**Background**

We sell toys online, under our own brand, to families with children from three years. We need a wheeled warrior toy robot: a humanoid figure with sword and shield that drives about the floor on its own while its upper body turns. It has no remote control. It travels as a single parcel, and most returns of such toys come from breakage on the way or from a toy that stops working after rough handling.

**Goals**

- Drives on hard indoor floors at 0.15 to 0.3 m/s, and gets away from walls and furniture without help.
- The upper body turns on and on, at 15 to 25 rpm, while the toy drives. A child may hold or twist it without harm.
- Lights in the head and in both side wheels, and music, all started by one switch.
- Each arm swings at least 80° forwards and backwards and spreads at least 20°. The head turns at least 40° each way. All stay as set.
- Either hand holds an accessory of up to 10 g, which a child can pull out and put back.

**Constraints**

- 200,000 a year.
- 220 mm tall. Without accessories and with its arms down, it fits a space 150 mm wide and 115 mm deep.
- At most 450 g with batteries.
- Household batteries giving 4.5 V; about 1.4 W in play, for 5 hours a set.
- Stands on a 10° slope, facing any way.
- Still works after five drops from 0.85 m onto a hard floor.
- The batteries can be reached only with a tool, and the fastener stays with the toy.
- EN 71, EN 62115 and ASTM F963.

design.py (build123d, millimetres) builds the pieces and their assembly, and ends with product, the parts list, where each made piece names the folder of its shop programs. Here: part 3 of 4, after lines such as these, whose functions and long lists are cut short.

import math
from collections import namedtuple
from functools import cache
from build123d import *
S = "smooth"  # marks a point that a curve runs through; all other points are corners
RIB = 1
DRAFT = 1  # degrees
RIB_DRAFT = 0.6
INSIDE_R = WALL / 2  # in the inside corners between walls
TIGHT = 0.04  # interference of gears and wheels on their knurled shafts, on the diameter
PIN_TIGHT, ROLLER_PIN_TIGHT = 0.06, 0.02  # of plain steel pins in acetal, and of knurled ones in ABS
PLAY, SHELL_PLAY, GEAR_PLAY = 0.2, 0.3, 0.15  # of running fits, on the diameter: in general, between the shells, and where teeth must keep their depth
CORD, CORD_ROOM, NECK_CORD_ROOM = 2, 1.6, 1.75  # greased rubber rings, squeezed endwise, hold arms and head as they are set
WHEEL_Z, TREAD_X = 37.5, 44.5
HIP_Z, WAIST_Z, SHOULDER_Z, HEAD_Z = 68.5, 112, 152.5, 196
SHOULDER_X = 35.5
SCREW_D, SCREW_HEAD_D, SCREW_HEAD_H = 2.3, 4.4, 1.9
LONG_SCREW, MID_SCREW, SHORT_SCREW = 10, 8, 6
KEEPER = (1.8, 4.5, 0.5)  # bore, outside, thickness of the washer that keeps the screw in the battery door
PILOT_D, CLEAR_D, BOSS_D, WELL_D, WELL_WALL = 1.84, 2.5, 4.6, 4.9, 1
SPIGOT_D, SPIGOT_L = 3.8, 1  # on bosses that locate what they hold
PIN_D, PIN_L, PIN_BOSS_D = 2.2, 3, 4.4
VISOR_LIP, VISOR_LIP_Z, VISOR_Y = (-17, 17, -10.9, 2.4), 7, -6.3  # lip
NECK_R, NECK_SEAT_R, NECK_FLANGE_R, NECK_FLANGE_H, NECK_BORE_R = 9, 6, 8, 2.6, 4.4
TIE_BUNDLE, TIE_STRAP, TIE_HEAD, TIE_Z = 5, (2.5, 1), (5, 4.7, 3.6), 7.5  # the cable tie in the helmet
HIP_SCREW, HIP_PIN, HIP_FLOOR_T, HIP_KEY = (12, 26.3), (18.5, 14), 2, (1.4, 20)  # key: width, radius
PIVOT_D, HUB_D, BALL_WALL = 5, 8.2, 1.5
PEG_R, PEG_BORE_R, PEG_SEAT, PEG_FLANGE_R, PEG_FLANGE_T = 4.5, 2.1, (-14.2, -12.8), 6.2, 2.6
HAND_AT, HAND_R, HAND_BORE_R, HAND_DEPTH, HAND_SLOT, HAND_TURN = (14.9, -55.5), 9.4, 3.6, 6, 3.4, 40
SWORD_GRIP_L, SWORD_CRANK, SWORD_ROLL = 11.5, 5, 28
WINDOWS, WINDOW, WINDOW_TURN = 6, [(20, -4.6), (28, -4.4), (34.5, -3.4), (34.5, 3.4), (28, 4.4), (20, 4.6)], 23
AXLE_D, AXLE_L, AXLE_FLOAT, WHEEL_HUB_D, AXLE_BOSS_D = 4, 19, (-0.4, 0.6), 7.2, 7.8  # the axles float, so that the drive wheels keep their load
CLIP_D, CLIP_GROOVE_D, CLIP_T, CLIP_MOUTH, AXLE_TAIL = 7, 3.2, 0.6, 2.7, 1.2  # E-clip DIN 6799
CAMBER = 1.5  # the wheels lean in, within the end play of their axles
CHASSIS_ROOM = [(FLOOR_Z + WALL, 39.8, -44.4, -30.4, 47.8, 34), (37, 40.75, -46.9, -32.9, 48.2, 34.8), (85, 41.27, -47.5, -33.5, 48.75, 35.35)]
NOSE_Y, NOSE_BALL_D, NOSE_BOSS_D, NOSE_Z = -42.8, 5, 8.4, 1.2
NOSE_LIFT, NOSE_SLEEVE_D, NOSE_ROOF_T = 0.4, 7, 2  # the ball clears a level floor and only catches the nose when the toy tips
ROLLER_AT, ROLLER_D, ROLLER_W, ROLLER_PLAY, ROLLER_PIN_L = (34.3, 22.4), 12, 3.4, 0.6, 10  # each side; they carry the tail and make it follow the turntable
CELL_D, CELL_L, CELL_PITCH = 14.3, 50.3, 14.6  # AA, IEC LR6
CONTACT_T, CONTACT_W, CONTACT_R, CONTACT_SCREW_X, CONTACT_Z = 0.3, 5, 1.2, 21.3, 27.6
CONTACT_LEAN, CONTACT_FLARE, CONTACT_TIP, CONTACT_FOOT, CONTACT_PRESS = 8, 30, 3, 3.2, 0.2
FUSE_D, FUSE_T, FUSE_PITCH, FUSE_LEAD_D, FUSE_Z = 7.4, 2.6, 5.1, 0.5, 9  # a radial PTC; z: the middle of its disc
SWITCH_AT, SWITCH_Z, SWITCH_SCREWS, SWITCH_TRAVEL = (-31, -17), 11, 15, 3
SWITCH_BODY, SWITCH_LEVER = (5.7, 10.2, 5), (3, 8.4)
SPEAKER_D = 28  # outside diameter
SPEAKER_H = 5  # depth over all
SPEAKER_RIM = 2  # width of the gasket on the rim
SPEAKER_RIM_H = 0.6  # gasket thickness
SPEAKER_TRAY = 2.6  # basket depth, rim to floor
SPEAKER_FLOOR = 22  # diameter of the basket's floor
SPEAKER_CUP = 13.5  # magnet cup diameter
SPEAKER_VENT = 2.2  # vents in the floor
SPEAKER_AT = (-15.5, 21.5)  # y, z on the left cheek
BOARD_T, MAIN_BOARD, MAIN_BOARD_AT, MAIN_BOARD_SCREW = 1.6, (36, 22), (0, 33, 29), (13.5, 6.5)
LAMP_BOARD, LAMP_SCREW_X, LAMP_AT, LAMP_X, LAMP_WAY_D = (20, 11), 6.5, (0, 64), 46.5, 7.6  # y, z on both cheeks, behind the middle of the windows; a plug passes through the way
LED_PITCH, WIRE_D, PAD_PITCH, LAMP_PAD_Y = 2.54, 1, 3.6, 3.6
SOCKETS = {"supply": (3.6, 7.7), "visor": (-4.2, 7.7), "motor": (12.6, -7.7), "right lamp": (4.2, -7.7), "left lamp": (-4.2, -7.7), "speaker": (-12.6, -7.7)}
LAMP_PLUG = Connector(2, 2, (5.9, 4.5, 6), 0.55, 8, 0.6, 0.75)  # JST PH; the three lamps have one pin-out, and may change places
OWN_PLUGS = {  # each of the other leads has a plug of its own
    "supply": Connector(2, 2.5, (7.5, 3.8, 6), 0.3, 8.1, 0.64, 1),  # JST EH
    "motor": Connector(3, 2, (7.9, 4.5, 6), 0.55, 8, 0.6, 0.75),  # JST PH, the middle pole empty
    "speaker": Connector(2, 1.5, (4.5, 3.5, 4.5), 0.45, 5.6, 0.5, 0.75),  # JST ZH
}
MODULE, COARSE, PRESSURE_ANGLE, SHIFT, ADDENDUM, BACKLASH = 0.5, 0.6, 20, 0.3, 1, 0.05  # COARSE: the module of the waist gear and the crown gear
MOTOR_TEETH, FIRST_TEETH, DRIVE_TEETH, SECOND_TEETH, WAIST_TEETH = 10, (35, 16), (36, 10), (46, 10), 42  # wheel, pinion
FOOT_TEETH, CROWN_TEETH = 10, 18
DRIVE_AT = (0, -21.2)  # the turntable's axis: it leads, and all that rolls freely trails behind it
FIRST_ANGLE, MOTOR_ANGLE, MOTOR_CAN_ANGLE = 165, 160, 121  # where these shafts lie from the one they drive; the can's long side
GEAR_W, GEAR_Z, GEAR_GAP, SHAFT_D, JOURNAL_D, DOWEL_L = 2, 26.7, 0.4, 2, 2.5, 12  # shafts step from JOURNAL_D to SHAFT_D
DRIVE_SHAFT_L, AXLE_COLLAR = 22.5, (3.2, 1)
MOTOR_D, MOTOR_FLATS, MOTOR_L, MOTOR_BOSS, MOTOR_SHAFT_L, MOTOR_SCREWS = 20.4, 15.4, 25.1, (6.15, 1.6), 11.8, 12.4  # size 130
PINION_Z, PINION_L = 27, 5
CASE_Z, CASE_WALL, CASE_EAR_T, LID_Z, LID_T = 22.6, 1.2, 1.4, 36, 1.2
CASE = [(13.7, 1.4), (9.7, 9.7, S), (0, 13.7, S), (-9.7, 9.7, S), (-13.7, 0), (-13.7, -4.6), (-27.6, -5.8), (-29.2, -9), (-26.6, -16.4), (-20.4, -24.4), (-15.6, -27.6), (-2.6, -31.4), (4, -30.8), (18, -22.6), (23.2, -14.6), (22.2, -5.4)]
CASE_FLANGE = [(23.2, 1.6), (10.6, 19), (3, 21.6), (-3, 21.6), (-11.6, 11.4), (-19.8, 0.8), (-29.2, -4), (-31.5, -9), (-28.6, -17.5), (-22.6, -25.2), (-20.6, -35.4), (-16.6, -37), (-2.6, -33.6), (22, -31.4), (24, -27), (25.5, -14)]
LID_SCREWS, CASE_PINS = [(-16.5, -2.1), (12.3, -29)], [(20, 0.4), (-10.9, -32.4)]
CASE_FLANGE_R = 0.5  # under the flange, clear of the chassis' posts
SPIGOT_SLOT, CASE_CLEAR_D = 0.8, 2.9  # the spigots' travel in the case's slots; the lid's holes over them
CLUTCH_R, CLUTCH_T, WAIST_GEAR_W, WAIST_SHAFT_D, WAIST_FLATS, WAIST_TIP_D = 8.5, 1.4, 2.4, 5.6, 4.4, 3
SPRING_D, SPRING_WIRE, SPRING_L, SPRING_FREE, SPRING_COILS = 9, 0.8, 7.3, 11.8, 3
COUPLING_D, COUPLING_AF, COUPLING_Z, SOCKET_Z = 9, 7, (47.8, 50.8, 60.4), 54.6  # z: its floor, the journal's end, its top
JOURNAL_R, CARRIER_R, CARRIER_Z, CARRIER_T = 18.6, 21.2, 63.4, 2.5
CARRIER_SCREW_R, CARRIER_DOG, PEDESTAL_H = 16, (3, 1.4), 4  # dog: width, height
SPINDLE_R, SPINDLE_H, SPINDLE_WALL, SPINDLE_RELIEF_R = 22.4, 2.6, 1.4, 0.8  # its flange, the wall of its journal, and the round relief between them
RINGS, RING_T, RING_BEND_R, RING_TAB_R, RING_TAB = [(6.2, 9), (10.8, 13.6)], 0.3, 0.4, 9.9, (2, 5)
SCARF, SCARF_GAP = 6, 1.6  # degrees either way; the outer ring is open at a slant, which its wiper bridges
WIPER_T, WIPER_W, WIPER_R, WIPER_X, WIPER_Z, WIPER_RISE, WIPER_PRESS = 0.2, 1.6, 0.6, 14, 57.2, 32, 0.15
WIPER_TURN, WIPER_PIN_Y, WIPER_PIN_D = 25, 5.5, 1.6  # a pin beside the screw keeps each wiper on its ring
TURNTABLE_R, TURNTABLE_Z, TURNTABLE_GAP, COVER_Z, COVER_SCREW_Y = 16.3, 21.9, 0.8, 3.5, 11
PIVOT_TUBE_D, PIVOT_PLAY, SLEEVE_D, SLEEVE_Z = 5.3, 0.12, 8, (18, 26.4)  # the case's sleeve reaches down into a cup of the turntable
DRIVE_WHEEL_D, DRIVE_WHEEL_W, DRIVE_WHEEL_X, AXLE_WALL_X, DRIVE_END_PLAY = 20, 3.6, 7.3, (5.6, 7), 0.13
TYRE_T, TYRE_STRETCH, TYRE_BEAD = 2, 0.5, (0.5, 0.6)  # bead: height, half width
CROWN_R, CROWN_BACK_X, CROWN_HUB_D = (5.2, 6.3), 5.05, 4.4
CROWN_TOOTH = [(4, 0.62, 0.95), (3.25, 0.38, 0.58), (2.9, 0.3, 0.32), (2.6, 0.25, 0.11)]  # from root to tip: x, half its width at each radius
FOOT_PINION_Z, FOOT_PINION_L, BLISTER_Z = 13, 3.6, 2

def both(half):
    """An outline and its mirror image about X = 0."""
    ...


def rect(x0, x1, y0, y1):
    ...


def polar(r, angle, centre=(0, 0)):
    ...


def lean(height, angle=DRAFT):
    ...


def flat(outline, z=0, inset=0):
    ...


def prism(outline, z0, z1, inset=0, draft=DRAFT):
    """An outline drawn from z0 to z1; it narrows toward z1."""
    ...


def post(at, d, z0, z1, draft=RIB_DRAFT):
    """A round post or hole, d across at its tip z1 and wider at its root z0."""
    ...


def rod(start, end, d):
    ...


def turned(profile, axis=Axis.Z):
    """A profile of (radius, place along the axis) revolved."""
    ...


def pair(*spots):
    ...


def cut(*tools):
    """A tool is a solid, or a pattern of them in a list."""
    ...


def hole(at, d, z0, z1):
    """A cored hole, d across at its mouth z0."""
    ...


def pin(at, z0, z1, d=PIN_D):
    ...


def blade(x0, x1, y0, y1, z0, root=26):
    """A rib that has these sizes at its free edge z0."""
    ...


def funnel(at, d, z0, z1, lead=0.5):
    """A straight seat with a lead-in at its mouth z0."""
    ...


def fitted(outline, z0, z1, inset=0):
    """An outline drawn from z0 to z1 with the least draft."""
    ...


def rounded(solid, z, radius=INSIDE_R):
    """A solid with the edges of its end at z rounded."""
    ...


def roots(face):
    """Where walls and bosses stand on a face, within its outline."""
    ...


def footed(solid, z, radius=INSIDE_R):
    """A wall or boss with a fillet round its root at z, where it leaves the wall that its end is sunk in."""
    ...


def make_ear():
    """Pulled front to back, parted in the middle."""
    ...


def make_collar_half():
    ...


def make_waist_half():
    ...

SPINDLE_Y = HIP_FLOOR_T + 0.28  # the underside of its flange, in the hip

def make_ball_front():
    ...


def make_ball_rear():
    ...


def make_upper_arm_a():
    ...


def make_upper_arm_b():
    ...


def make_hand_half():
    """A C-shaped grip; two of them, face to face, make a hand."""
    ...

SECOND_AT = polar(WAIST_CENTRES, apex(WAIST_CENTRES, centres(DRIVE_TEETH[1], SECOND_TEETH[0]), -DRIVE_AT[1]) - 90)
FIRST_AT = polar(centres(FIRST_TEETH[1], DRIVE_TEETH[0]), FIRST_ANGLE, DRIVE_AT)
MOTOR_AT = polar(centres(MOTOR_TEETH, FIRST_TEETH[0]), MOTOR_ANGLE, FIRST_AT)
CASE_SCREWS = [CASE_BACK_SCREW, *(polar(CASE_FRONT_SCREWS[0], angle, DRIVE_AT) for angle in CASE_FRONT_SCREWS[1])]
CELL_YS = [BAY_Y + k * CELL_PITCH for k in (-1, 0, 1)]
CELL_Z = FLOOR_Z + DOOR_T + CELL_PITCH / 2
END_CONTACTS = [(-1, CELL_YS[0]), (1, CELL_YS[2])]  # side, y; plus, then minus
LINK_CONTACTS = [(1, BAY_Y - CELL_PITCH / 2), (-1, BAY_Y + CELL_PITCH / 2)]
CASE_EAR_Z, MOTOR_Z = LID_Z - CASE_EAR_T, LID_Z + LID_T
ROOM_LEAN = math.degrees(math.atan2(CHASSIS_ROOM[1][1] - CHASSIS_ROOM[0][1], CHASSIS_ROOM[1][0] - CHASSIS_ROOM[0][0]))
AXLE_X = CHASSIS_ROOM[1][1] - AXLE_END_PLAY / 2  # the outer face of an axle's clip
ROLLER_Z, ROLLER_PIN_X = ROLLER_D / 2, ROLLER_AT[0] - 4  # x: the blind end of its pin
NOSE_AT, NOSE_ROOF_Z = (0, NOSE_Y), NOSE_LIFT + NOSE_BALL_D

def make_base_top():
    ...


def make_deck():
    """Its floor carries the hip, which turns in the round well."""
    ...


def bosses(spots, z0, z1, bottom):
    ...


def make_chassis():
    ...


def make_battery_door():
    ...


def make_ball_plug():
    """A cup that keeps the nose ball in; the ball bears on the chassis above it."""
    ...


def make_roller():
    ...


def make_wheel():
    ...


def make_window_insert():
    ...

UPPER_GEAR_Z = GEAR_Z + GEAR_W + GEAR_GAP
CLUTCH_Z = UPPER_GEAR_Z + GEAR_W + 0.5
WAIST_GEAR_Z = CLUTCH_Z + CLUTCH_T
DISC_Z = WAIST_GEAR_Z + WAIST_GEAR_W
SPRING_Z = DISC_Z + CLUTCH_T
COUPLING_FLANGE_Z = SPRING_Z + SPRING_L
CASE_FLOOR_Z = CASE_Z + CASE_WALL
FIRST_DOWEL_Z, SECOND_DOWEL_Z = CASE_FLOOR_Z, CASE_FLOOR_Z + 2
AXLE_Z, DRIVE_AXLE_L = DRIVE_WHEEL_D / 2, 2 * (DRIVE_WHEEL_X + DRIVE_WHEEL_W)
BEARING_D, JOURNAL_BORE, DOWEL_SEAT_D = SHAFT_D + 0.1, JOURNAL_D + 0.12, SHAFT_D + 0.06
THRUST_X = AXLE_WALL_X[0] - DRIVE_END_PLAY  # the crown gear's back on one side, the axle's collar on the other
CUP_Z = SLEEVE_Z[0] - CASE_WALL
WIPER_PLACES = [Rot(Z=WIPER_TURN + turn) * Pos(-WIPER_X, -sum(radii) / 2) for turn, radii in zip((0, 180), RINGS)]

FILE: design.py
MOTOR_SCREW_ATS = [polar(side * MOTOR_SCREWS / 2, MOTOR_CAN_ANGLE, MOTOR_AT) for side in (1, -1)]
CARRIER_SCREWS = [polar(CARRIER_SCREW_R, angle) for angle in range(45, 360, 90)]
COVER_PAD_Z = COVER_Z + 3.4


def teeth(count, shift, module):
    """An involute gear's face, with a tooth on +X. Pinions are shifted out, wheels in."""
    angle, pitch = math.radians(PRESSURE_ANGLE), module * count / 2
    base, tip, root = pitch * math.cos(angle), pitch + module * (ADDENDUM + shift), pitch - module * (1.25 - shift)

    def half(r):
        roll = math.acos(min(base / r, 1))
        return math.degrees((math.pi / 2 + 2 * shift * math.tan(angle) - BACKLASH / module) / count + math.tan(angle) - angle - math.tan(roll) + roll)

    start = base if base > root + 0.1 else root
    flank = [start, (start + tip) / 2, tip]
    edges = []
    for k in range(count):
        middle = 360 * k / count
        up, down = [polar(r, middle - half(r)) for r in flank], [polar(r, middle + half(r)) for r in flank[::-1]]
        edges += [Edge.make_three_point_arc(*up), Edge.make_line(up[2], down[0]), Edge.make_three_point_arc(*down)]
        gap = [down[2], *([polar(root, middle + half(root)), polar(root, middle + 360 / count - half(root))] if start > root else []), polar(start, middle + 360 / count - half(start))]
        edges += [Edge.make_line(a, b) for a, b in zip(gap, gap[1:])]
    return Face(Wire(edges))


def toothed(count, shift, z0, z1, module=MODULE):
    extrude(teeth(count, shift, module).moved(Pos(Z=z0)), z1 - z0, dir=(0, 0, 1))


def bored(d):
    Cylinder(d / 2, 60, mode=Mode.SUBTRACT)


def make_first_gear():
    with BuildPart() as gear:
        toothed(FIRST_TEETH[1], SHIFT, 0, GEAR_W + GEAR_GAP)
        toothed(FIRST_TEETH[0], 0, GEAR_W + GEAR_GAP, 2 * GEAR_W + GEAR_GAP)
        add(post((0, 0), 4, 2 * GEAR_W, 2 * GEAR_W + GEAR_GAP + 2.4))
        bored(BEARING_D)
    return gear.part


def make_drive_gear():
    with BuildPart() as gear:
        toothed(DRIVE_TEETH[0], -SHIFT, 0, GEAR_W)
        toothed(DRIVE_TEETH[1], SHIFT, GEAR_W, 2 * (GEAR_W + GEAR_GAP))
        bored(SHAFT_D - TIGHT)
    return gear.part


def make_second_gear():
    with BuildPart() as gear:
        toothed(SECOND_TEETH[0], -SHIFT, 0, GEAR_W)
        toothed(SECOND_TEETH[1], SHIFT, GEAR_W, LID_Z - 0.2 - UPPER_GEAR_Z, COARSE)
        bored(BEARING_D)
    return gear.part


def make_waist_gear():
    with BuildPart() as gear:
        toothed(WAIST_TEETH, -SHIFT, 0, WAIST_GEAR_W, COARSE)
        bored(WAIST_SHAFT_D + GEAR_PLAY)
    return gear.part


def make_foot_pinion():
    with BuildPart() as pinion:
        toothed(FOOT_TEETH, SHIFT, 0, FOOT_PINION_L, COARSE)
        bored(SHAFT_D - TIGHT)
    return pinion.part


def make_crown_gear():
    """Its back lies on z = 0; a gap between two teeth lies on +X. Its hub is pressed home to the axle's collar."""
    r0, r1 = CROWN_R
    tooth = Solid.make_loft([flat([(r0, -inner), (r1, -outer), (r1, outer), (r0, inner)], CROWN_BACK_X - x) for x, inner, outer in CROWN_TOOTH], ruled=True)
    with BuildPart() as crown:
        Cylinder(r1 + 0.15, CROWN_BACK_X - CROWN_TOOTH[0][0], align=(Align.CENTER, Align.CENTER, Align.MIN))
        add([tooth.moved(Rot(Z=(k + 0.5) * 360 / CROWN_TEETH)) for k in range(CROWN_TEETH)])
        add([post((0, 0), CROWN_HUB_D, 0.5, z) for z in (CROWN_BACK_X - THRUST_X, CROWN_BACK_X + THRUST_X - AXLE_COLLAR[1])])
        bored(JOURNAL_D - TIGHT)
    return crown.part


def keyed(z0, z1, inset=0):
    """The waist shaft's end with its two flats."""
    r, y = WAIST_SHAFT_D / 2, WAIST_FLATS / 2
    x = math.sqrt(r * r - y * y)
    return post((0, 0), 2 * (r - inset - lean(z1 - DISC_Z, RIB_DRAFT)), z0, z1) & fitted(rect(-2 * x - 1, 2 * x + 1, -y, y), z0, z1, inset + lean(z0 - DISC_Z, RIB_DRAFT))


def make_waist_shaft():
    tip = WAIST_TIP_D / 2
    with BuildPart() as shaft:
        add(turned([(0, CASE_FLOOR_Z), (tip - 0.4, CASE_FLOOR_Z), (tip - 0.06, CASE_FLOOR_Z + 0.4), (tip, CLUTCH_Z), (CLUTCH_R, CLUTCH_Z), (CLUTCH_R, WAIST_GEAR_Z), (WAIST_SHAFT_D / 2, WAIST_GEAR_Z), (WAIST_SHAFT_D / 2, DISC_Z - 0.1), (0, DISC_Z - 0.1)]))
        add(keyed(DISC_Z - 0.2, COUPLING_Z[0], 0.01))
        cut(hole((0, 0), PILOT_D, COUPLING_Z[0] + 0.1, WAIST_GEAR_Z))
    return shaft.part


def make_clutch_disc():
    seat = SPRING_D / 2 - SPRING_WIRE - 0.05
    with BuildPart() as disc:
        add(turned([(0, DISC_Z), (CLUTCH_R, DISC_Z), (CLUTCH_R, SPRING_Z), (seat, SPRING_Z), (seat - 0.05, SPRING_Z + 1.5), (0, SPRING_Z + 1.5)]))
        cut(keyed(DISC_Z - 1, SPRING_Z + 2, -PLAY / 2))
    return disc.part


def two_flats(play=0):
    """The outline of the coupling's driving end, which passes through the lid's bore."""
    r = (COUPLING_D - 0.2 + play) / 2
    half = math.degrees(math.asin((COUPLING_AF + play) / 2 / r))
    return [(*polar(r, side + k * half / 2), *[S][:abs(k) < 2]) for side in (0, 180) for k in range(-2, 3)]


def make_coupling():
    (floor, journal, top), z, seat = COUPLING_Z, COUPLING_FLANGE_Z, SPRING_D / 2 - SPRING_WIRE - 0.05
    with BuildPart() as coupling:
        add(turned([(0, z - 1.5), (seat - 0.05, z - 1.5), (seat, z), (SPRING_D / 2 + 1.5, z), (SPRING_D / 2 + 1.5, z + CLUTCH_T), (COUPLING_D / 2, z + CLUTCH_T), (COUPLING_D / 2 - 0.06, journal), (0, journal)]))
        add(fitted(two_flats(), journal - 0.5, top - 0.6))
        add(prism(two_flats(), top - 0.6, top, lean(top - journal - 0.1, RIB_DRAFT), 25))
        cut(keyed(z - 2, floor, -0.05), post((0, 0), WELL_D - 0.3, top + 1, floor + CLUTCH_T), post((0, 0), CLEAR_D, floor - 1, floor + 2, 0))
    return coupling.part


def make_clutch_spring():
    with BuildPart() as spring:
        Cylinder(SPRING_D / 2, SPRING_L, align=(Align.CENTER, Align.CENTER, Align.MIN))
        bored(SPRING_D - 2 * SPRING_WIRE)
    return spring.part


def case_room(inset=0):
    return prism(CASE, LID_Z + 1, CASE_FLOOR_Z - inset, -0.2 - inset)


def spigot_slot(at):
    """It points at the turntable's axis: three such slots centre the turntable in its well, however case and chassis shrink."""
    turn = math.degrees(math.atan2(at[1] - DRIVE_AT[1], at[0] - DRIVE_AT[0]))
    with BuildPart() as slot:
        with BuildSketch(Plane((*at, LID_Z + 1))):
            SlotCenterToCenter(SPIGOT_SLOT, SPIGOT_D + 0.1, rotation=turn)
        extrude(amount=CASE_EAR_Z - LID_Z - 2)
    return slot.part

def make_gear_case():
    low, high = SLEEVE_Z
    with BuildPart() as case:
        add(rounded(prism(CASE, LID_Z - 0.5, CASE_Z, -0.2 - CASE_WALL), CASE_Z, INSIDE_R + CASE_WALL))
        add(prism(CASE_FLANGE, LID_Z, CASE_EAR_Z))
        fillet(roots(case.faces().filter_by(Plane.XY).sort_by(Axis.Z)[1]), CASE_FLANGE_R)
        for at in LID_SCREWS:
            add(post(at, BOSS_D - 0.2, LID_Z - 0.5, MOTOR_Z - SHORT_SCREW - 2))
            cut(hole(at, PILOT_D, LID_Z + 0.1, MOTOR_Z - SHORT_SCREW - 0.8))
        cut(rounded(case_room(), CASE_FLOOR_Z))
        for at, d, top in ((FIRST_AT, 4.6, GEAR_Z - 0.1), (SECOND_AT, 4.4, UPPER_GEAR_Z - 0.1), ((0, 0), WAIST_TIP_D + 2.6, UPPER_GEAR_Z - 0.4), (DRIVE_AT, SLEEVE_D, high)):
            add(footed(post(at, d, CASE_FLOOR_Z - 0.5, top), CASE_FLOOR_Z))
        add(footed(post(DRIVE_AT, SLEEVE_D, CASE_Z + 0.5, low), CASE_Z))
        cut(funnel(FIRST_AT, SHAFT_D - PIN_TIGHT, GEAR_Z - 0.1, FIRST_DOWEL_Z, 0.3), funnel(SECOND_AT, SHAFT_D - PIN_TIGHT, UPPER_GEAR_Z - 0.1, SECOND_DOWEL_Z, 0.3))
        cut(funnel((0, 0), WAIST_TIP_D + 0.1, UPPER_GEAR_Z - 0.4, CASE_FLOOR_Z, 0.3), post(DRIVE_AT, PIVOT_TUBE_D + PIVOT_PLAY, low - 1, GEAR_Z - 0.15))
        cut(funnel(DRIVE_AT, PIVOT_TUBE_D, low, low + 1, 0.4))
        cut([spigot_slot(at) for at in CASE_SCREWS], [funnel(at, PIN_D + PLAY, LID_Z, CASE_EAR_Z - 1, 0.3) for at in CASE_PINS])
    return case.part


def tower(inset=0):
    r, top = CLUTCH_R + 0.7 + CASE_WALL - inset, COUPLING_FLANGE_Z + CLUTCH_T + 0.4 + CASE_WALL - inset
    return post((0, 0), 2 * r, LID_Z + (0.5 if inset == 0 else -1), top, DRAFT)


def make_gear_lid():
    roof = COUPLING_FLANGE_Z + CLUTCH_T + 0.4
    with BuildPart() as lid:
        add(prism(CASE_FLANGE, LID_Z, MOTOR_Z))
        add(footed(rounded(tower(), roof + CASE_WALL, INSIDE_R + CASE_WALL), MOTOR_Z))
        add(footed(post((0, 0), COUPLING_D + 3, roof + 0.5, COUPLING_Z[1] - 0.6), roof + CASE_WALL))
        cut(rounded(tower(CASE_WALL), roof), funnel((0, 0), COUPLING_D + 0.1, roof, COUPLING_Z[1], 1.2))
        for at, d, rise, top in ((FIRST_AT, DOWEL_SEAT_D, 2.7, FIRST_DOWEL_Z + DOWEL_L), (DRIVE_AT, BEARING_D, GEAR_GAP + 0.3, FOOT_PINION_Z + DRIVE_SHAFT_L)):
            z = UPPER_GEAR_Z + GEAR_W + rise
            add(post(at, 4.6, LID_Z + 0.5, z))
            cut(funnel(at, d, z, top + 0.2))
        add(post(SECOND_AT, 4.6, LID_Z + 0.5, SECOND_DOWEL_Z + DOWEL_L + 1.4))
        cut(funnel(SECOND_AT, DOWEL_SEAT_D, LID_Z, SECOND_DOWEL_Z + DOWEL_L + 0.2))
        for place in WIPER_PLACES:
            add(blade(-WIPER_PIN_D / 2 - 0.1, WIPER_PIN_D / 2 + 0.1, 1.6, WIPER_PIN_Y + WIPER_PIN_D / 2 + 0.1, WIPER_Z, LID_Z + 0.5).moved(place))
            add(pin((0, WIPER_PIN_Y), WIPER_Z - 0.5, WIPER_Z + 1.4, WIPER_PIN_D).moved(place))
            bosses([tuple(place.position)[:2]], LID_Z + 0.5, WIPER_Z, MOTOR_Z + 2)
        add([pin(at, LID_Z + 0.5, CASE_EAR_Z - 0.8) for at in CASE_PINS])
        for at, d in ((MOTOR_AT, MOTOR_BOSS[0] + 0.1), *((at, 2.2) for at in MOTOR_SCREW_ATS), *((at, CASE_CLEAR_D) for at in CASE_SCREWS), *((at, CLEAR_D) for at in LID_SCREWS)):  # a 130 motor's boss and M2 holes
            cut(post(at, d, LID_Z - 1, MOTOR_Z + 1, 0))
    return lid.part


def turntable_room(inset=0):
    return hole((0, 0), 2 * (TURNTABLE_R - 1.2 + inset), COVER_Z, TURNTABLE_Z - CASE_WALL + inset)


def axle_slot(side):
    r = JOURNAL_BORE / 2
    throat = prism([(-r - 0.12, 0), (r + 0.12, 0), (r - 0.01, AXLE_Z), (0.01 - r, AXLE_Z)], side * 4, side * 8, draft=0).moved(Plane.YZ.location)
    return throat + rod((side * 4, 0, AXLE_Z), (side * 8, 0, AXLE_Z), JOURNAL_BORE)


def turntable_cup(inset=0):
    """The well in the turntable's roof, round its pivot; the case's sleeve stands on its floor."""
    return post((0, 0), SLEEVE_D + 0.7 + 2 * inset, TURNTABLE_Z + 1, SLEEVE_Z[0] - inset)


def make_turntable():
    rim, roof = COVER_Z + CASE_WALL, TURNTABLE_Z - CASE_WALL
    x, y = AXLE_WALL_X[0] + 0.3, SLEEVE_D / 2 + 1.5
    with BuildPart() as table:
        add(hole((0, 0), 2 * TURNTABLE_R, rim, TURNTABLE_Z))
        cut(turntable_room())
        for side in (1, -1):  # walls that carry the axle
            add(blade(*(side * wall for wall in AXLE_WALL_X), -15, 15, AXLE_Z - 2.5, roof + 0.5) & turntable_room(0.6))
            cut(axle_slot(side))
            at = (0, side * COVER_SCREW_Y)
            add(post(at, BOSS_D, roof + 0.5, COVER_PAD_Z))
            cut(hole(at, PILOT_D, COVER_PAD_Z - 0.1, roof))
        add(fitted(both([(x - 2.6, -y), (x, 1.6 - y), (x, y - 1.6), (x - 2.6, y)]), roof + 0.5, CUP_Z))
        cut(turntable_cup())
        add(post((0, 0), PIVOT_TUBE_D, SLEEVE_Z[0] - 0.5, GEAR_Z - 0.15))
        cut(post((0, 0), JOURNAL_BORE, GEAR_Z, CUP_Z - 0.1))  # closest beside the foot pinion
    return table.part


def make_turntable_cover():
    top = COVER_Z + CASE_WALL
    with BuildPart() as cover:
        add(post((0, 0), 2 * TURNTABLE_R - 0.1, top, COVER_Z, DRAFT))
        for side in (1, -1):
            at = (0, side * COVER_SCREW_Y)
            add(post(at, WELL_D + 2 * WELL_WALL, top - 0.5, COVER_PAD_Z))
            cut(post(at, WELL_D, COVER_Z - 1, COVER_PAD_Z - CASE_WALL), post(at, CLEAR_D, COVER_Z, COVER_PAD_Z + 1, 0))
            add(blade(side * (AXLE_WALL_X[0] + 0.05), side * (AXLE_WALL_X[1] - 0.2), -1.2, 1.2, AXLE_Z - JOURNAL_BORE / 2, top - 0.5))  # closes the axle's slot
            cut(prism(rect(side * (DRIVE_WHEEL_X - 0.35), side * (DRIVE_WHEEL_X + DRIVE_WHEEL_W + 0.4), -9.2, 9.2), COVER_Z - 1, top + 1, draft=0))
        add(prism(rect(CROWN_TOOTH[-1][0] - 1.6, CROWN_BACK_X + 1.6, -5.8, 5.8), COVER_Z + 0.3, BLISTER_Z, draft=15))  # a blister under the crown gear
        cut(prism(rect(CROWN_TOOTH[-1][0] - 0.4, CROWN_BACK_X + 0.4, -4.5, 4.5), top + 0.1, BLISTER_Z + 1.1, draft=5))
    return cover.part


def make_drive_wheel():
    """A bead keeps the tyre on; the hub is pressed home to the axle's shoulder."""
    r, w, bore = DRIVE_WHEEL_D / 2 - TYRE_T, DRIVE_WHEEL_W / 2, (SHAFT_D - TIGHT) / 2
    high, half = TYRE_BEAD
    with BuildPart() as wheel:
        with BuildSketch(Plane.XZ):
            rim = [(r + high, 0), (r + high - 0.02, half - 0.1), (r, half), (r - 0.03, w - 0.3), (r - 0.3, w), (r - 1.2, w), (r - 1.3, 0.6)]
            Polygon((bore, 0), *rim, (2.4, 0.6), (2.3, w), (bore + 0.1, w), (bore, w - 0.1), align=None)
        revolve(axis=Axis.Z)
        mirror(about=Plane.XY)
    return wheel.part


def make_tyre():
    bore = DRIVE_WHEEL_D - 2 * TYRE_T - TYRE_STRETCH
    with BuildPart() as tyre:
        Cylinder(DRIVE_WHEEL_D / 2, DRIVE_WHEEL_W - 0.2)
        fillet(tyre.edges().filter_by(GeomType.CIRCLE), 0.6)
        bored(bore)
        Cylinder(bore / 2 + TYRE_BEAD[0], 2 * TYRE_BEAD[1], mode=Mode.SUBTRACT)
    return tyre.part


def shaft_profile(length):
    r = SHAFT_D / 2
    return [(0, 0), (r - 0.2, 0), (r, 0.2), (r, length - 0.2), (r - 0.2, length), (0, length)]


def stepped_profile(length, shoulders, collar=()):
    """A journal between two shoulders, with thin ends."""
    r, ends = JOURNAL_D / 2, shaft_profile(length)
    return [*ends[:3], (SHAFT_D / 2, shoulders[0]), (r, shoulders[0]), *collar, (r, shoulders[1]), (SHAFT_D / 2, shoulders[1]), *ends[3:]]


def drive_shaft_profile():
    return stepped_profile(DRIVE_SHAFT_L, (FOOT_PINION_L, GEAR_Z - FOOT_PINION_Z))


def drive_axle_profile():
    r, (d, thick), z = JOURNAL_D / 2, AXLE_COLLAR, DRIVE_AXLE_L / 2 - THRUST_X
    return stepped_profile(DRIVE_AXLE_L, (DRIVE_WHEEL_W, DRIVE_AXLE_L - DRIVE_WHEEL_W), [(r, z), (d / 2, z), (d / 2, z + thick), (r, z + thick)])


def axle_profile(grooved=True):
    """From the outer face of its groove for the clip."""
    r, root, groove = AXLE_D / 2, CLIP_GROOVE_D / 2, -CLIP_T - 0.05
    end = groove - AXLE_TAIL
    notch = [(r, groove), (root, groove), (root, 0), (r, 0)] if grooved else []
    return [(0, end), (r - 0.3, end), (r, end + 0.3), *notch, (r, AXLE_L - 0.4), (r - 0.3, AXLE_L), (0, AXLE_L)]


def revolved(profile):
    with BuildPart() as piece:
        with BuildSketch(Plane.XZ):
            Polygon(*profile, align=None)
        revolve(axis=Axis.Z)
    return piece.part


def make_drive_shaft():
    """Knurled under the foot pinion and the drive gear."""
    return revolved(drive_shaft_profile())


def make_drive_axle():
    """Knurled under the wheels and the crown gear."""
    return revolved(drive_axle_profile())


def make_stub_axle():
    """Knurled under the wheel's hub."""
    return revolved(axle_profile())


def dogs(z0, z1, inset=0):
    """Four keys that centre the ring carrier on the spindle and drive it."""
    outline = rect(JOURNAL_R - SPINDLE_WALL - 0.3 + 4 * inset, JOURNAL_R - 0.2 - 4 * inset, -CARRIER_DOG[0] / 2, CARRIER_DOG[0] / 2)
    return [prism(outline, z0, z1, inset).moved(Rot(Z=angle)) for angle in range(0, 360, 90)]


def make_spindle():
    """A wide, open journal; its flange lies in the hip."""
    bottom, plate = CARRIER_Z + CARRIER_T, HIP_Z + SPINDLE_Y
    top, bore = plate + SPINDLE_H, JOURNAL_R - SPINDLE_WALL
    with BuildPart() as spindle:
        add(turned([(bore, bottom), (JOURNAL_R - 0.35, bottom), (JOURNAL_R - 0.05, bottom + 0.3), (JOURNAL_R, plate), (SPINDLE_R, plate), (SPINDLE_R - 0.05, top), (bore - 0.1, top)]))
        with Locations((0, 0, plate)):  # rounds the flange's root, clear of the hip's floor
            Torus(JOURNAL_R + SPINDLE_RELIEF_R, SPINDLE_RELIEF_R, mode=Mode.SUBTRACT)
        for at in CARRIER_SCREWS:
            add(post(at, BOSS_D - 0.2, top, bottom))
            cut(hole(at, PILOT_D, bottom - 0.1, top + 0.1))
        cut(*dogs(bottom - 0.5, bottom + CARRIER_DOG[1] + 0.2, -0.1))
        for side in (1, -1):  # for the hip's keys
            cut(prism(rect(-HIP_KEY[0] / 2, HIP_KEY[0] / 2, side * HIP_KEY[1], side * (SPINDLE_R + 1)), plate - 0.1, top + 0.1, -0.15, 0))
    return spindle.part


def make_ring_carrier():
    top, (long, wide, _) = CARRIER_Z + CARRIER_T, LAMP_PLUG.body
    with BuildPart() as carrier:
        add(post((0, 0), 2 * CARRIER_R, top, CARRIER_Z, DRAFT))
        add(post((0, 0), COUPLING_D + 2.4, CARRIER_Z + 0.5, SOCKET_Z))
        cut(fitted(two_flats(PLAY), SOCKET_Z - 0.1, CARRIER_Z), prism(two_flats(PLAY), SOCKET_Z - 0.1, SOCKET_Z + 0.7, -0.5, 40))
        cut(*(post(at, CLEAR_D, CARRIER_Z - 1, top + 1, 0) for at in CARRIER_SCREWS))
        add(dogs(top - 0.5, top + CARRIER_DOG[1]))
        for side in (1, -1):  # a pedestal for the visor's socket, whose pins hang between its two walls
            inner, face, outer = (side * (wide / 2 + more) - LAMP_PLUG.offset for more in (-0.9, 0.05, 0.05 + RIB))
            add(blade(-long / 2, long / 2, inner, outer, top + PEDESTAL_H, top - 0.5))
            add(blade(-long / 2 + 0.1, long / 2 - 0.1, face, outer - side * 0.05, top + PEDESTAL_H + 2, top + PEDESTAL_H - 0.5))
        land = rect(RINGS[0][1] + 0.05, RINGS[1][0] - 0.05, CARRIER_Z - RING_T + 0.05, CARRIER_Z + 0.5)  # centres both rings
        add(turned(land) - prism(rect(-15, 15, -RING_TAB[0] / 2 - 0.1, RING_TAB[0] / 2 + 0.1), CARRIER_Z - 1, CARRIER_Z + 1, draft=0))
        with PolarLocations(RING_TAB_R, 2):
            Box(1.2, RING_TAB[0] + 0.4, 200, mode=Mode.SUBTRACT)
    return carrier.part


# ---------------------------------------------------------------- stamped contacts

def strip(start, steps, thick, radius, y0, y1):
    """A bent strip along X from start, underside on z = 0. A step is (straight length, then a bend; up is positive)."""
    spot, heading = Vector(start, 0), 0
    sides = [[(spot.X, lift)] for lift in (0, thick)]
    for length, bend in steps:
        spot += Vector(polar(length, heading))
        reach = radius + thick if bend > 0 else -radius
        centre = spot + Vector(polar(reach, heading + 90))
        for side, lift in zip(sides, (0, thick)):
            side += [(*polar(reach - lift, heading - 90 + bend * share, tuple(centre)), *[S][:share == 0.5]) for share in ((0, 0.5, 1) if bend else (0,))]
        heading += bend
        spot = centre + Vector(polar(reach, heading - 90))
    points = sides[0] + sides[1][::-1]
    edges = [Edge.make_three_point_arc(a[:2], b[:2], c[:2]) if S in b else Edge.make_line(a[:2], b[:2]) for a, b, c in zip(points, points[1:] + points[:1], points[2:] + points[:2]) if S not in a]
    return Solid.extrude(Face(Wire(edges)).moved(Plane.XZ.offset(-y0).location), (0, y1 - y0, 0))


def contact_steps():
    """The leg of a cell contact, from the edge of its foot; its crest presses on the cell's end."""
    tilt, outer = math.radians(CONTACT_LEAN), CONTACT_R + CONTACT_T
    leg = (CONTACT_Z - CELL_Z - CONTACT_R - (CONTACT_R + outer) * math.sin(tilt)) / math.cos(tilt)
    knee = CELL_L / 2 - CONTACT_PRESS - CONTACT_SCREW_X + outer * (1 - math.cos(tilt)) + leg * math.sin(tilt) - CONTACT_R * math.cos(tilt)
    return [(knee - CONTACT_FOOT, -90 - CONTACT_LEAN), (leg, CONTACT_LEAN + CONTACT_FLARE), (CONTACT_TIP, 0)]


def wiper_steps():
    tilt, outer = math.radians(WIPER_RISE), WIPER_R + WIPER_T
    arm = (CARRIER_Z - RING_T + WIPER_PRESS - WIPER_Z - WIPER_T - (WIPER_R + outer) * (1 - math.cos(tilt))) / math.sin(tilt)
    return [(WIPER_X - CONTACT_FOOT - arm * math.cos(tilt) - (WIPER_R + outer) * math.sin(tilt), WIPER_RISE), (arm, -2 * WIPER_RISE), (1.5, 0)]


def foot_edges(ys, pin_y):
    """The sides of a leaf's foot."""
    half = max(ys) + CONTACT_FOOT
    return -half, pin_y + WIPER_PIN_D / 2 + 1.2 if pin_y else half


def leaf(steps, thick, radius, width, ys, pin_y=0):
    """A foot with a screw's hole, and a bent leg at each y. At pin_y the foot has a hole for a pin."""
    with BuildPart() as piece:
        with BuildSketch():
            Polygon(*rect(-CONTACT_FOOT, CONTACT_FOOT, *foot_edges(ys, pin_y)), align=None)
            Circle(CLEAR_D / 2, mode=Mode.SUBTRACT)
            if pin_y:
                with Locations((0, pin_y)):
                    Circle(WIPER_PIN_D / 2 + 0.05, mode=Mode.SUBTRACT)
        extrude(amount=thick)
        for y in ys:
            add(strip(CONTACT_FOOT, steps, thick, radius, y - width / 2, y + width / 2))
    return piece.part


def make_end_contact():
    return leaf(contact_steps(), CONTACT_T, CONTACT_R, CONTACT_W, [0])


def make_link_contact():
    return leaf(contact_steps(), CONTACT_T, CONTACT_R, CONTACT_W, [-CELL_PITCH / 2, CELL_PITCH / 2])


def make_wiper():
    return leaf(wiper_steps(), WIPER_T, WIPER_R, WIPER_W, [0], WIPER_PIN_Y)


def ring_steps(inner, outer):
    """Where a ring's tab starts along X, and its steps; the outer ring's tab points inward."""
    middle = (inner + outer) / 2
    return middle if outer < RING_TAB_R else -middle, [(abs(RING_TAB_R - middle) - RING_T / 2 - RING_BEND_R, 90), (RING_TAB[1], 0)]


def slip_ring(inner, outer):
    """Its tab stands up through the carrier and takes the wire."""
    with BuildPart() as piece:
        with BuildSketch():
            Circle(outer)
            Circle(inner, mode=Mode.SUBTRACT)
            if outer > RING_TAB_R:
                ends = [(Vector(polar(inner, side - SCARF)), Vector(polar(outer, side + SCARF))) for side in (-SCARF_GAP, SCARF_GAP)]
                Polygon(*(a + (b - a) * share for (a, b), shares in zip(ends, ((-0.5, 1.5), (1.5, -0.5))) for share in shares), align=None, mode=Mode.SUBTRACT)
        extrude(amount=RING_T)
        add(strip(*ring_steps(inner, outer), RING_T, RING_BEND_R, -RING_TAB[0] / 2, RING_TAB[0] / 2))
    return piece.part


def make_inner_ring():
    return slip_ring(*RINGS[0])


def make_outer_ring():
    return slip_ring(*RINGS[1])


# ---------------------------------------------------------------- boards

def bare_board(size, screws, *leads):
    """A lead is (the places of its holes, their diameter)."""
    with BuildPart() as board:
        with BuildSketch():
            RectangleRounded(*size, 1)
            for spots, d in ((screws, CLEAR_D), *leads):
                for spot in spots:
                    with Locations(spot):
                        Circle(d / 2, mode=Mode.SUBTRACT)
        extrude(amount=BOARD_T)
    return board.part


def connector(name):
    return OWN_PLUGS.get(name, LAMP_PLUG)


def pole_xs(kind):
    return [(k - (kind.poles - 1) / 2) * kind.pitch for k in range(kind.poles)]


def socket_pins(name):
    """From plus to minus; the sockets of the two rows face away from each other."""
    x, y = SOCKETS[name]
    return [(x - math.copysign(1, y) * pole_x, y) for pole_x in pole_xs(connector(name))]


def make_main_board():
    return bare_board(MAIN_BOARD, pair(MAIN_BOARD_SCREW), *((socket_pins(name), connector(name).hole_d) for name in SOCKETS))


def make_lamp_board():
    return bare_board(LAMP_BOARD, pair((LAMP_SCREW_X, 0)), (pair((LED_PITCH / 2, 0)), 0.9))


# ---------------------------------------------------------------- bought parts

def screw(d, length, head_d, head_h, point):
    with BuildPart() as piece:
        add(revolved([(0, -length), (point[0] / 2, -length), (d / 2, point[1] - length), (d / 2, 0), (head_d / 2, 0), (head_d / 2, 0.55 * head_h), (head_d / 3, head_h), (0, head_h)]))
        with Locations((0, 0, head_h)):
            for angle in (0, 90):  # cross recess
                Box(0.55 * head_d, 0.5, head_h, rotation=(0, 0, angle), mode=Mode.SUBTRACT)
    return piece.part


def make_long_screw():
    return screw(SCREW_D, LONG_SCREW, SCREW_HEAD_D, SCREW_HEAD_H, (0.5, 0.8 * SCREW_D))


def make_mid_screw():
    return screw(SCREW_D, MID_SCREW, SCREW_HEAD_D, SCREW_HEAD_H, (0.5, 0.8 * SCREW_D))


def make_short_screw():
    return screw(SCREW_D, SHORT_SCREW, SCREW_HEAD_D, SCREW_HEAD_H, (0.5, 0.8 * SCREW_D))


def make_motor_screw():
    return screw(2, 4, 4, 1.6, (1.5, 0.25))


def make_keeper_washer():
    return revolved(rect(KEEPER[0] / 2, KEEPER[1] / 2, 0, KEEPER[2]))


def make_dowel():
    return revolved(shaft_profile(DOWEL_L))


def make_roller_pin():
    """Knurled at its outer end, in the cheek."""
    return revolved(shaft_profile(ROLLER_PIN_L))


def make_fuse():
    """One lead is bent to lie on z = 0; the other takes the wire."""
    r = FUSE_LEAD_D / 2
    with BuildPart() as fuse:
        add(rod((-FUSE_T / 2, FUSE_PITCH / 2, FUSE_Z), (FUSE_T / 2, FUSE_PITCH / 2, FUSE_Z), FUSE_D))
        fillet(fuse.edges().filter_by(GeomType.CIRCLE), 0.8)
        add([post((0, y), FUSE_LEAD_D, z, FUSE_Z, 0) for y, z in ((0, r), (FUSE_PITCH, 2))])
        add(prism(rect(-r - 0.05, r + 0.05, -3.5, r + 0.05), 0, FUSE_LEAD_D, draft=0))
    return fuse.part


def make_axle_clip():
    """Its mouth opens toward +X."""
    with BuildPart() as clip:
        with BuildSketch():
            Circle(CLIP_D / 2)
            Circle(CLIP_GROOVE_D / 2, mode=Mode.SUBTRACT)
            Rectangle(CLIP_D, CLIP_MOUTH, align=(Align.MIN, Align.CENTER), mode=Mode.SUBTRACT)
        extrude(amount=CLIP_T)
    return clip.part


def make_cable_tie():
    """Closed round a bundle along Y, with its tail cut off."""
    r, (wide, thick) = TIE_BUNDLE / 2, TIE_STRAP
    with BuildPart() as tie:
        with BuildSketch(Plane.XZ):
            for size, mode in ((r + thick, Mode.ADD), (r, Mode.SUBTRACT)):
                Circle(size, mode=mode)
                Rectangle(size, size, align=(Align.MAX, Align.MAX), mode=mode)
        extrude(amount=wide / 2, both=True)
        with Locations((-r - thick / 2, 0, -r - TIE_HEAD[2] / 2)):
            Box(*TIE_HEAD)
    return tie.part


def plug_nose(kind, tight=0):
    """What a plug fills of its socket; the rib on one side is the key."""
    long, wide, high = kind.body
    nose = prism(rect(0.6 - long / 2, long / 2 - 0.6, 0.6 - wide / 2, wide / 2 - 0.6), 1.6, high, -tight / 2, 0)
    return (nose + prism(rect(-0.5, 0.5, 0, wide / 2), 2.6, high, draft=0)).moved(Pos(Y=-kind.offset))


def board_socket(kind):
    with BuildPart() as socket:
        with Locations((0, -kind.offset)):
            Box(*kind.body, align=(Align.CENTER, Align.CENTER, Align.MIN))
        cut(plug_nose(kind))
        add([post((x, 0), kind.pin_d, 0.5, -3.4, 0) for x in pole_xs(kind)])
    return socket.part


def keyed_plug(kind):
    long, wide, high = kind.body
    with BuildPart() as plug:
        add(plug_nose(kind, TIGHT))
        with Locations((0, -kind.offset, high)):
            Box(long - 0.1, wide, kind.top - high, align=(Align.CENTER, Align.CENTER, Align.MIN))
    return plug.part


def make_socket():
    return board_socket(LAMP_PLUG)


def make_plug():
    return keyed_plug(LAMP_PLUG)


def make_supply_socket():
    return board_socket(OWN_PLUGS["supply"])


def make_supply_plug():
    return keyed_plug(OWN_PLUGS["supply"])


def make_motor_socket():
    return board_socket(OWN_PLUGS["motor"])


def make_motor_plug():
    return keyed_plug(OWN_PLUGS["motor"])


def make_speaker_socket():
    return board_socket(OWN_PLUGS["speaker"])


def make_speaker_plug():
    return keyed_plug(OWN_PLUGS["speaker"])


def make_nose_ball():
    with BuildPart() as ball:
        Sphere(NOSE_BALL_D / 2)
    return ball.part


def o_ring(bore):
    with BuildPart() as piece:
        Torus((bore + CORD) / 2, CORD / 2)
    return piece.part


def make_neck_ring():
    return o_ring(2 * NECK_SEAT_R)


def make_peg_ring():
    return o_ring(2 * PEG_R)


def make_pivot_ring():
    return o_ring(PIVOT_D)


def make_cell():
    r, top = CELL_D / 2, CELL_L - 1.2
    return revolved([(0, 0), (r - 0.4, 0), (r, 0.5), (r, top - 0.5), (r - 0.4, top), (2.55, top), (2.55, CELL_L), (0, CELL_L)])


MOTOR_TAGS = [(-7.6, -1.7), (7.6, 1.7)]


def make_motor():
    with BuildPart() as motor:
        with BuildSketch():
            Circle(MOTOR_D / 2)
            Rectangle(2 * MOTOR_D, MOTOR_FLATS, mode=Mode.INTERSECT)
        extrude(amount=-MOTOR_L)
        add(post((0, 0), MOTOR_BOSS[0], -MOTOR_L - 2.1, MOTOR_BOSS[1], 0))
        with Locations(*[(x, y, -MOTOR_L) for x, y in MOTOR_TAGS]):
            Box(0.4, 1.8, 6)
        cut(post((0, 0), SHAFT_D + 0.06, 5, -MOTOR_L, 0), *(post(at, 2, 1, -3.5, 0) for at in pair((MOTOR_SCREWS / 2, 0))))
    return motor.part


def make_motor_shaft():
    return revolved([(r, z + 0.05 - MOTOR_L) for r, z in shaft_profile(MOTOR_L + MOTOR_SHAFT_L - 0.05)])


def make_motor_pinion():
    """A stock pinion, module 0.5 with 10 teeth; the motor comes with it fitted."""
    with BuildPart() as pinion:
        toothed(MOTOR_TEETH, 0, 0, PINION_L)
        bored(SHAFT_D)
    return pinion.part


def make_speaker_basket():
    a, b, g = SPEAKER_D / 2 - SPEAKER_RIM - 0.8, SPEAKER_FLOOR / 2, -SPEAKER_RIM_H
    with BuildPart() as basket:
        with BuildSketch(Plane.XZ):  # 0.5 mm sheet, pressed to a tray with a flat rim
            with BuildLine():
                Polyline((0, -SPEAKER_TRAY), (b, -SPEAKER_TRAY), (a, g), (SPEAKER_D / 2, g), (SPEAKER_D / 2, g - 0.5), (a + 0.5, g - 0.5), (b + 0.4, -SPEAKER_TRAY - 0.5), (0, -SPEAKER_TRAY - 0.5), close=True)
            make_face()
        revolve(axis=Axis.Z)
        with PolarLocations((SPEAKER_CUP + SPEAKER_FLOOR) / 4, 6):
            Cylinder(SPEAKER_VENT / 2, 100, mode=Mode.SUBTRACT)
        with Locations((0, 0, -SPEAKER_H)):
            Cylinder(SPEAKER_CUP / 2, SPEAKER_H - SPEAKER_TRAY, align=(Align.CENTER, Align.CENTER, Align.MIN))  # the magnet in its cup
        fillet(basket.edges().group_by(Axis.Z)[0], 0.5)
    return basket.part


def make_speaker_cone():
    a, g, c = SPEAKER_D / 2 - SPEAKER_RIM, -SPEAKER_RIM_H, SPEAKER_CUP * 0.36
    roll, low = 0.07 * SPEAKER_D, -SPEAKER_TRAY + 0.6
    with BuildPart() as cone:
        with BuildSketch(Plane.XZ):  # rim, roll, cone and dome: one curve drawn twice, 0.25 mm apart
            with BuildLine():
                for up in (0, 0.25):
                    Line((a - 0.02, g + up), (a - 0.8, g + up))
                    ThreePointArc((a - 0.8, g + up), (a - 0.8 - roll / 2, g + up + 0.1 * roll), (a - 0.8 - roll, g + up))
                    Line((a - 0.8 - roll, g + up), (c, low + up))
                    ThreePointArc((c, low + up), (c / 2, low + up + 0.19 * c), (0, low + up + 0.25 * c))
                Line((a - 0.02, g), (a - 0.02, g + 0.25))
                Line((0, low + 0.25 * c), (0, low + 0.25 * c + 0.25))
            make_face()
        revolve(axis=Axis.Z)
    return cone.part


def make_speaker_gasket():
    with BuildPart() as gasket:
        Cylinder(SPEAKER_D / 2, SPEAKER_RIM_H, align=(Align.CENTER, Align.CENTER, Align.MAX))
        Cylinder(SPEAKER_D / 2 - SPEAKER_RIM, SPEAKER_RIM_H, align=(Align.CENTER, Align.CENTER, Align.MAX), mode=Mode.SUBTRACT)
    return gasket.part


def make_speaker_terminals():
    wide = (SPEAKER_FLOOR - SPEAKER_CUP) / 2 - 0.6
    with BuildPart() as terminals:
        with Locations((0, -(SPEAKER_FLOOR + SPEAKER_CUP) / 4, -SPEAKER_TRAY - 0.5)):
            Box(SPEAKER_CUP * 0.38, wide, 0.6, align=(Align.CENTER, Align.CENTER, Align.MAX))
        with Locations((-SPEAKER_CUP * 0.1, -(SPEAKER_FLOOR + SPEAKER_CUP) / 4, -SPEAKER_TRAY - 1.1), (SPEAKER_CUP * 0.1, -(SPEAKER_FLOOR + SPEAKER_CUP) / 4, -SPEAKER_TRAY - 1.1)):
            Cylinder(min(wide, SPEAKER_CUP * 0.2) * 0.4, 0.2, align=(Align.CENTER, Align.CENTER, Align.MAX))  # solder
    return terminals.part


def make_switch():
    """Its plate lies on z = 0, and its lever points down."""
    with BuildPart() as switch:
        with BuildSketch():
            Rectangle(SWITCH_BODY[0], SWITCH_SCREWS + 4.6)
            with GridLocations(0, SWITCH_SCREWS, 1, 2):
                Circle(CLEAR_D / 2, mode=Mode.SUBTRACT)
        extrude(amount=0.5)
        Box(*SWITCH_BODY, align=(Align.CENTER, Align.CENTER, Align.MIN))
        with Locations((0, 0, SWITCH_BODY[2])), GridLocations(0, 3, 1, 3):
            Box(1.6, 0.4, 6)
        Box(SWITCH_LEVER[0] + 0.1, SWITCH_LEVER[0] + SWITCH_TRAVEL, 4, mode=Mode.SUBTRACT)
    return switch.part


def make_switch_lever():
    with BuildPart() as lever:
        with Locations((0, -SWITCH_TRAVEL / 2, 1.95)):
            Box(SWITCH_LEVER[0], SWITCH_LEVER[0], SWITCH_LEVER[1] + 1.95, align=(Align.CENTER, Align.CENTER, Align.MAX))
    return lever.part


def make_led():
    with BuildPart() as led:
        add(turned([(0, 0), (1.9, 0), (1.9, 1), (1.5, 1), (1.5, 3.7), (1.06, 4.76, S), (0, 5.2)]))
        add([post(at, 0.6, 0.5, -BOARD_T - 0.8, 0) for at in pair((LED_PITCH / 2, 0))])
    return led.part


# ---------------------------------------------------------------- places

FRONT = Plane.XZ.location  # a half shell's Z points forward
BACK = Rot(Z=180) * FRONT
HEAD, CHEST_AT, WAIST_AT, HIP_AT = (Pos(Z=z) for z in (HEAD_Z, SHOULDER_Z, WAIST_Z, HIP_Z))
LEFT, RIGHT = Pos(SHOULDER_X, 0, SHOULDER_Z), Pos(-SHOULDER_X, 0, SHOULDER_Z)  # the robot's own left and right
HALF_TURN, FLIP = Rot(Z=180), Rot(X=180)
GRIP_X, GRIP_Z = SHOULDER_X + HAND_AT[0], SHOULDER_Z + HAND_AT[1]
TABLE = Pos(*DRIVE_AT)
SPEAKER_X = CHASSIS_ROOM[0][1] + lean(SPEAKER_AT[1] - CHASSIS_ROOM[0][0], ROOM_LEAN) - 0.01
SPEAKER_PLACE = Pos(SPEAKER_X, *SPEAKER_AT) * Rot(Y=90 + ROOM_LEAN) * Rot(Z=-90)
BOARD_PLACE = Pos(MAIN_BOARD_AT) * HALF_TURN
SOCKET_PLACES = {name: BOARD_PLACE * Location((x, y, BOARD_T), 180 * (y > 0)) for name, (x, y) in SOCKETS.items()}
LAMP_SOCKET_PLACES = [*(place for name, place in SOCKET_PLACES.items() if name not in OWN_PLUGS), Pos(Z=CARRIER_Z + CARRIER_T + PEDESTAL_H)]
FUSE_PLACE = Pos(-CONTACT_SCREW_X - CONTACT_FOOT + 0.5, CELL_YS[0] + CONTACT_FOOT - 0.6, CONTACT_Z + CONTACT_T)
TIE_PLACE = HEAD * Pos(LAMP_SCREW_X + (PIN_BOSS_D - 0.6 - TIE_BUNDLE) / 2, TIE_Z, VISOR_Y) * Rot(Y=180)


def sideways(side, x, y, z, turn=0):
    """A place whose Z points out to one side; its X points forward, turned up by turn."""
    return Plane((side * x, y, z), x_dir=(0, *polar(1, 180 - turn)), z_dir=(side, 0, 0)).location


def meshed(at, count, mate_at, mate_count, mate_turn):
    """The turn that puts a gear's gap on its mate's tooth."""
    way = math.degrees(math.atan2(at[1] - mate_at[1], at[0] - mate_at[0]))
    return way + 180 + ((way - mate_turn) * mate_count - 180) / count


FIRST_TURN = meshed(FIRST_AT, FIRST_TEETH[1], DRIVE_AT, DRIVE_TEETH[0], 0)
MOTOR_TURN = meshed(MOTOR_AT, MOTOR_TEETH, FIRST_AT, FIRST_TEETH[0], FIRST_TURN)
SECOND_TURN = meshed(SECOND_AT, SECOND_TEETH[0], DRIVE_AT, DRIVE_TEETH[1], 0)
WAIST_TURN = meshed((0, 0), WAIST_TEETH, SECOND_AT, SECOND_TEETH[1], SECOND_TURN)

WHEEL_PLACES = [Pos(side * TREAD_X, 0, WHEEL_Z) * Rot(Y=-side * CAMBER) * sideways(side, 0, 0, 0, WINDOW_TURN) for side in (1, -1)]
CLIP_PLACES = [place * Location((0, 0, AXLE_X - TREAD_X - CLIP_T), side * (90 + WINDOW_TURN)) for side, place in zip((1, -1), WHEEL_PLACES)]
MOTOR_PLACE = Plane((*MOTOR_AT, MOTOR_Z), x_dir=(*polar(1, MOTOR_CAN_ANGLE), 0), z_dir=(0, 0, -1)).location
LAMP_PLACES = [HEAD * FRONT * Pos(0, VISOR_Y), *(sideways(side, LAMP_X, *LAMP_AT, 90 - 90 * side) for side in (1, -1))]
SWORD_PLACE = Plane((-GRIP_X, -HAND_DEPTH, GRIP_Z), x_dir=(0, -1, 0), z_dir=(-math.sin(math.radians(SWORD_ROLL)), 0, -math.cos(math.radians(SWORD_ROLL)))).location * Rot(Y=-SWORD_CRANK)


if __name__ == "__main__":
    long_screw, mid_screw, short_screw = make_long_screw(), make_mid_screw(), make_short_screw()
    ear, collar_half, waist_half, hand_half = make_ear(), make_collar_half(), make_waist_half(), make_hand_half()
    ball_front, ball_rear, upper_arm_a, upper_arm_b = make_ball_front(), make_ball_rear(), make_upper_arm_a(), make_upper_arm_b()
    wheel, window_insert, stub_axle, drive_wheel, tyre = make_wheel(), make_window_insert(), make_stub_axle(), make_drive_wheel(), make_tyre()
    dowel, cell, lamp_board, led = make_dowel(), make_cell(), make_lamp_board(), make_led()
    end_contact, link_contact, wiper, motor_screw = make_end_contact(), make_link_contact(), make_wiper(), make_motor_screw()
    peg_ring, pivot_ring, axle_clip, socket, plug = make_peg_ring(), make_pivot_ring(), make_axle_clip(), make_socket(), make_plug()
    roller, roller_pin = make_roller(), make_roller_pin()
    assembly = Compound(children=[
        Location() * make_chassis(),  # Chassis-1
        Location() * make_base_top(),  # Base top-1
        Location() * make_deck(),  # Deck-1
        Location() * make_battery_door(),  # Battery door-1
        Pos(*NOSE_AT, NOSE_LIFT + NOSE_BALL_D / 2) * make_nose_ball(),  # Nose ball-1
        Pos(*NOSE_AT) * make_ball_plug(),  # Ball plug-1
        *[sideways(side, *ROLLER_AT, ROLLER_Z) * roller for side in (1, -1)],  # Roller
        *[sideways(side, ROLLER_PIN_X, ROLLER_AT[1], ROLLER_Z) * roller_pin for side in (1, -1)],  # Roller pin
        *[place * wheel for place in WHEEL_PLACES],  # Wheel
        *[place * window_insert for place in WHEEL_PLACES],  # Window insert
        *[place * Pos(Z=AXLE_X - TREAD_X) * stub_axle for place in WHEEL_PLACES],  # Stub axle
        *[place * axle_clip for place in CLIP_PLACES],  # Axle clip
        *[sideways(side, -CELL_L / 2, y, CELL_Z) * cell for side, y in zip((-1, 1, -1), CELL_YS)],  # Cell
        *[Location((side * CONTACT_SCREW_X, y, CONTACT_Z), 90 - 90 * side) * end_contact for side, y in END_CONTACTS],  # End contact
        *[Location((side * CONTACT_SCREW_X, y, CONTACT_Z), 90 - 90 * side) * link_contact for side, y in LINK_CONTACTS],  # Link contact
        FUSE_PLACE * make_fuse(),  # Fuse-1
        Pos(*SWITCH_AT, SWITCH_Z) * make_switch(),  # Switch-1
        Pos(*SWITCH_AT, SWITCH_Z) * make_switch_lever(),  # Switch lever-1
        SPEAKER_PLACE * make_speaker_basket(),  # Speaker basket-1
        SPEAKER_PLACE * make_speaker_cone(),  # Speaker cone-1
        SPEAKER_PLACE * make_speaker_gasket(),  # Speaker gasket-1
        SPEAKER_PLACE * make_speaker_terminals(),  # Speaker terminals-1
        BOARD_PLACE * make_main_board(),  # Main board-1
        *[place * socket for place in LAMP_SOCKET_PLACES],  # Socket
        *[place * plug for place in LAMP_SOCKET_PLACES],  # Plug
        SOCKET_PLACES["supply"] * make_supply_socket(),  # Supply socket-1
        SOCKET_PLACES["supply"] * make_supply_plug(),  # Supply plug-1
        SOCKET_PLACES["motor"] * make_motor_socket(),  # Motor socket-1
        SOCKET_PLACES["motor"] * make_motor_plug(),  # Motor plug-1
        SOCKET_PLACES["speaker"] * make_speaker_socket(),  # Speaker socket-1
        SOCKET_PLACES["speaker"] * make_speaker_plug(),  # Speaker plug-1
        *[place * lamp_board for place in LAMP_PLACES],  # Lamp board
        *[place * Pos(Z=BOARD_T) * led for place in LAMP_PLACES],  # LED
        Location() * make_gear_case(),  # Gear case-1
        Location() * make_gear_lid(),  # Gear lid-1
        MOTOR_PLACE * make_motor(),  # Motor-1
        MOTOR_PLACE * make_motor_shaft(),  # Motor shaft-1
        Location((*MOTOR_AT, PINION_Z), MOTOR_TURN) * make_motor_pinion(),  # Motor pinion-1
        Location((*FIRST_AT, GEAR_Z), FIRST_TURN) * make_first_gear(),  # First gear-1
        Pos(*DRIVE_AT, GEAR_Z) * make_drive_gear(),  # Drive gear-1
        Location((*SECOND_AT, UPPER_GEAR_Z), SECOND_TURN) * make_second_gear(),  # Second gear-1
        *[Pos(*at, z) * dowel for at, z in ((FIRST_AT, FIRST_DOWEL_Z), (SECOND_AT, SECOND_DOWEL_Z))],  # Gear pin
        Location((0, 0, WAIST_GEAR_Z), WAIST_TURN) * make_waist_gear(),  # Waist gear-1
        Location() * make_waist_shaft(),  # Waist shaft-1
        Location() * make_clutch_disc(),  # Clutch disc-1
        Pos(Z=SPRING_Z) * make_clutch_spring(),  # Clutch spring-1
        Location() * make_coupling(),  # Coupling-1
        *[place * Pos(Z=WIPER_Z) * wiper for place in WIPER_PLACES],  # Wiper
        TABLE * make_turntable(),  # Turntable-1
        TABLE * make_turntable_cover(),  # Turntable cover-1
        TABLE * Pos(Z=FOOT_PINION_Z) * make_drive_shaft(),  # Drive shaft-1
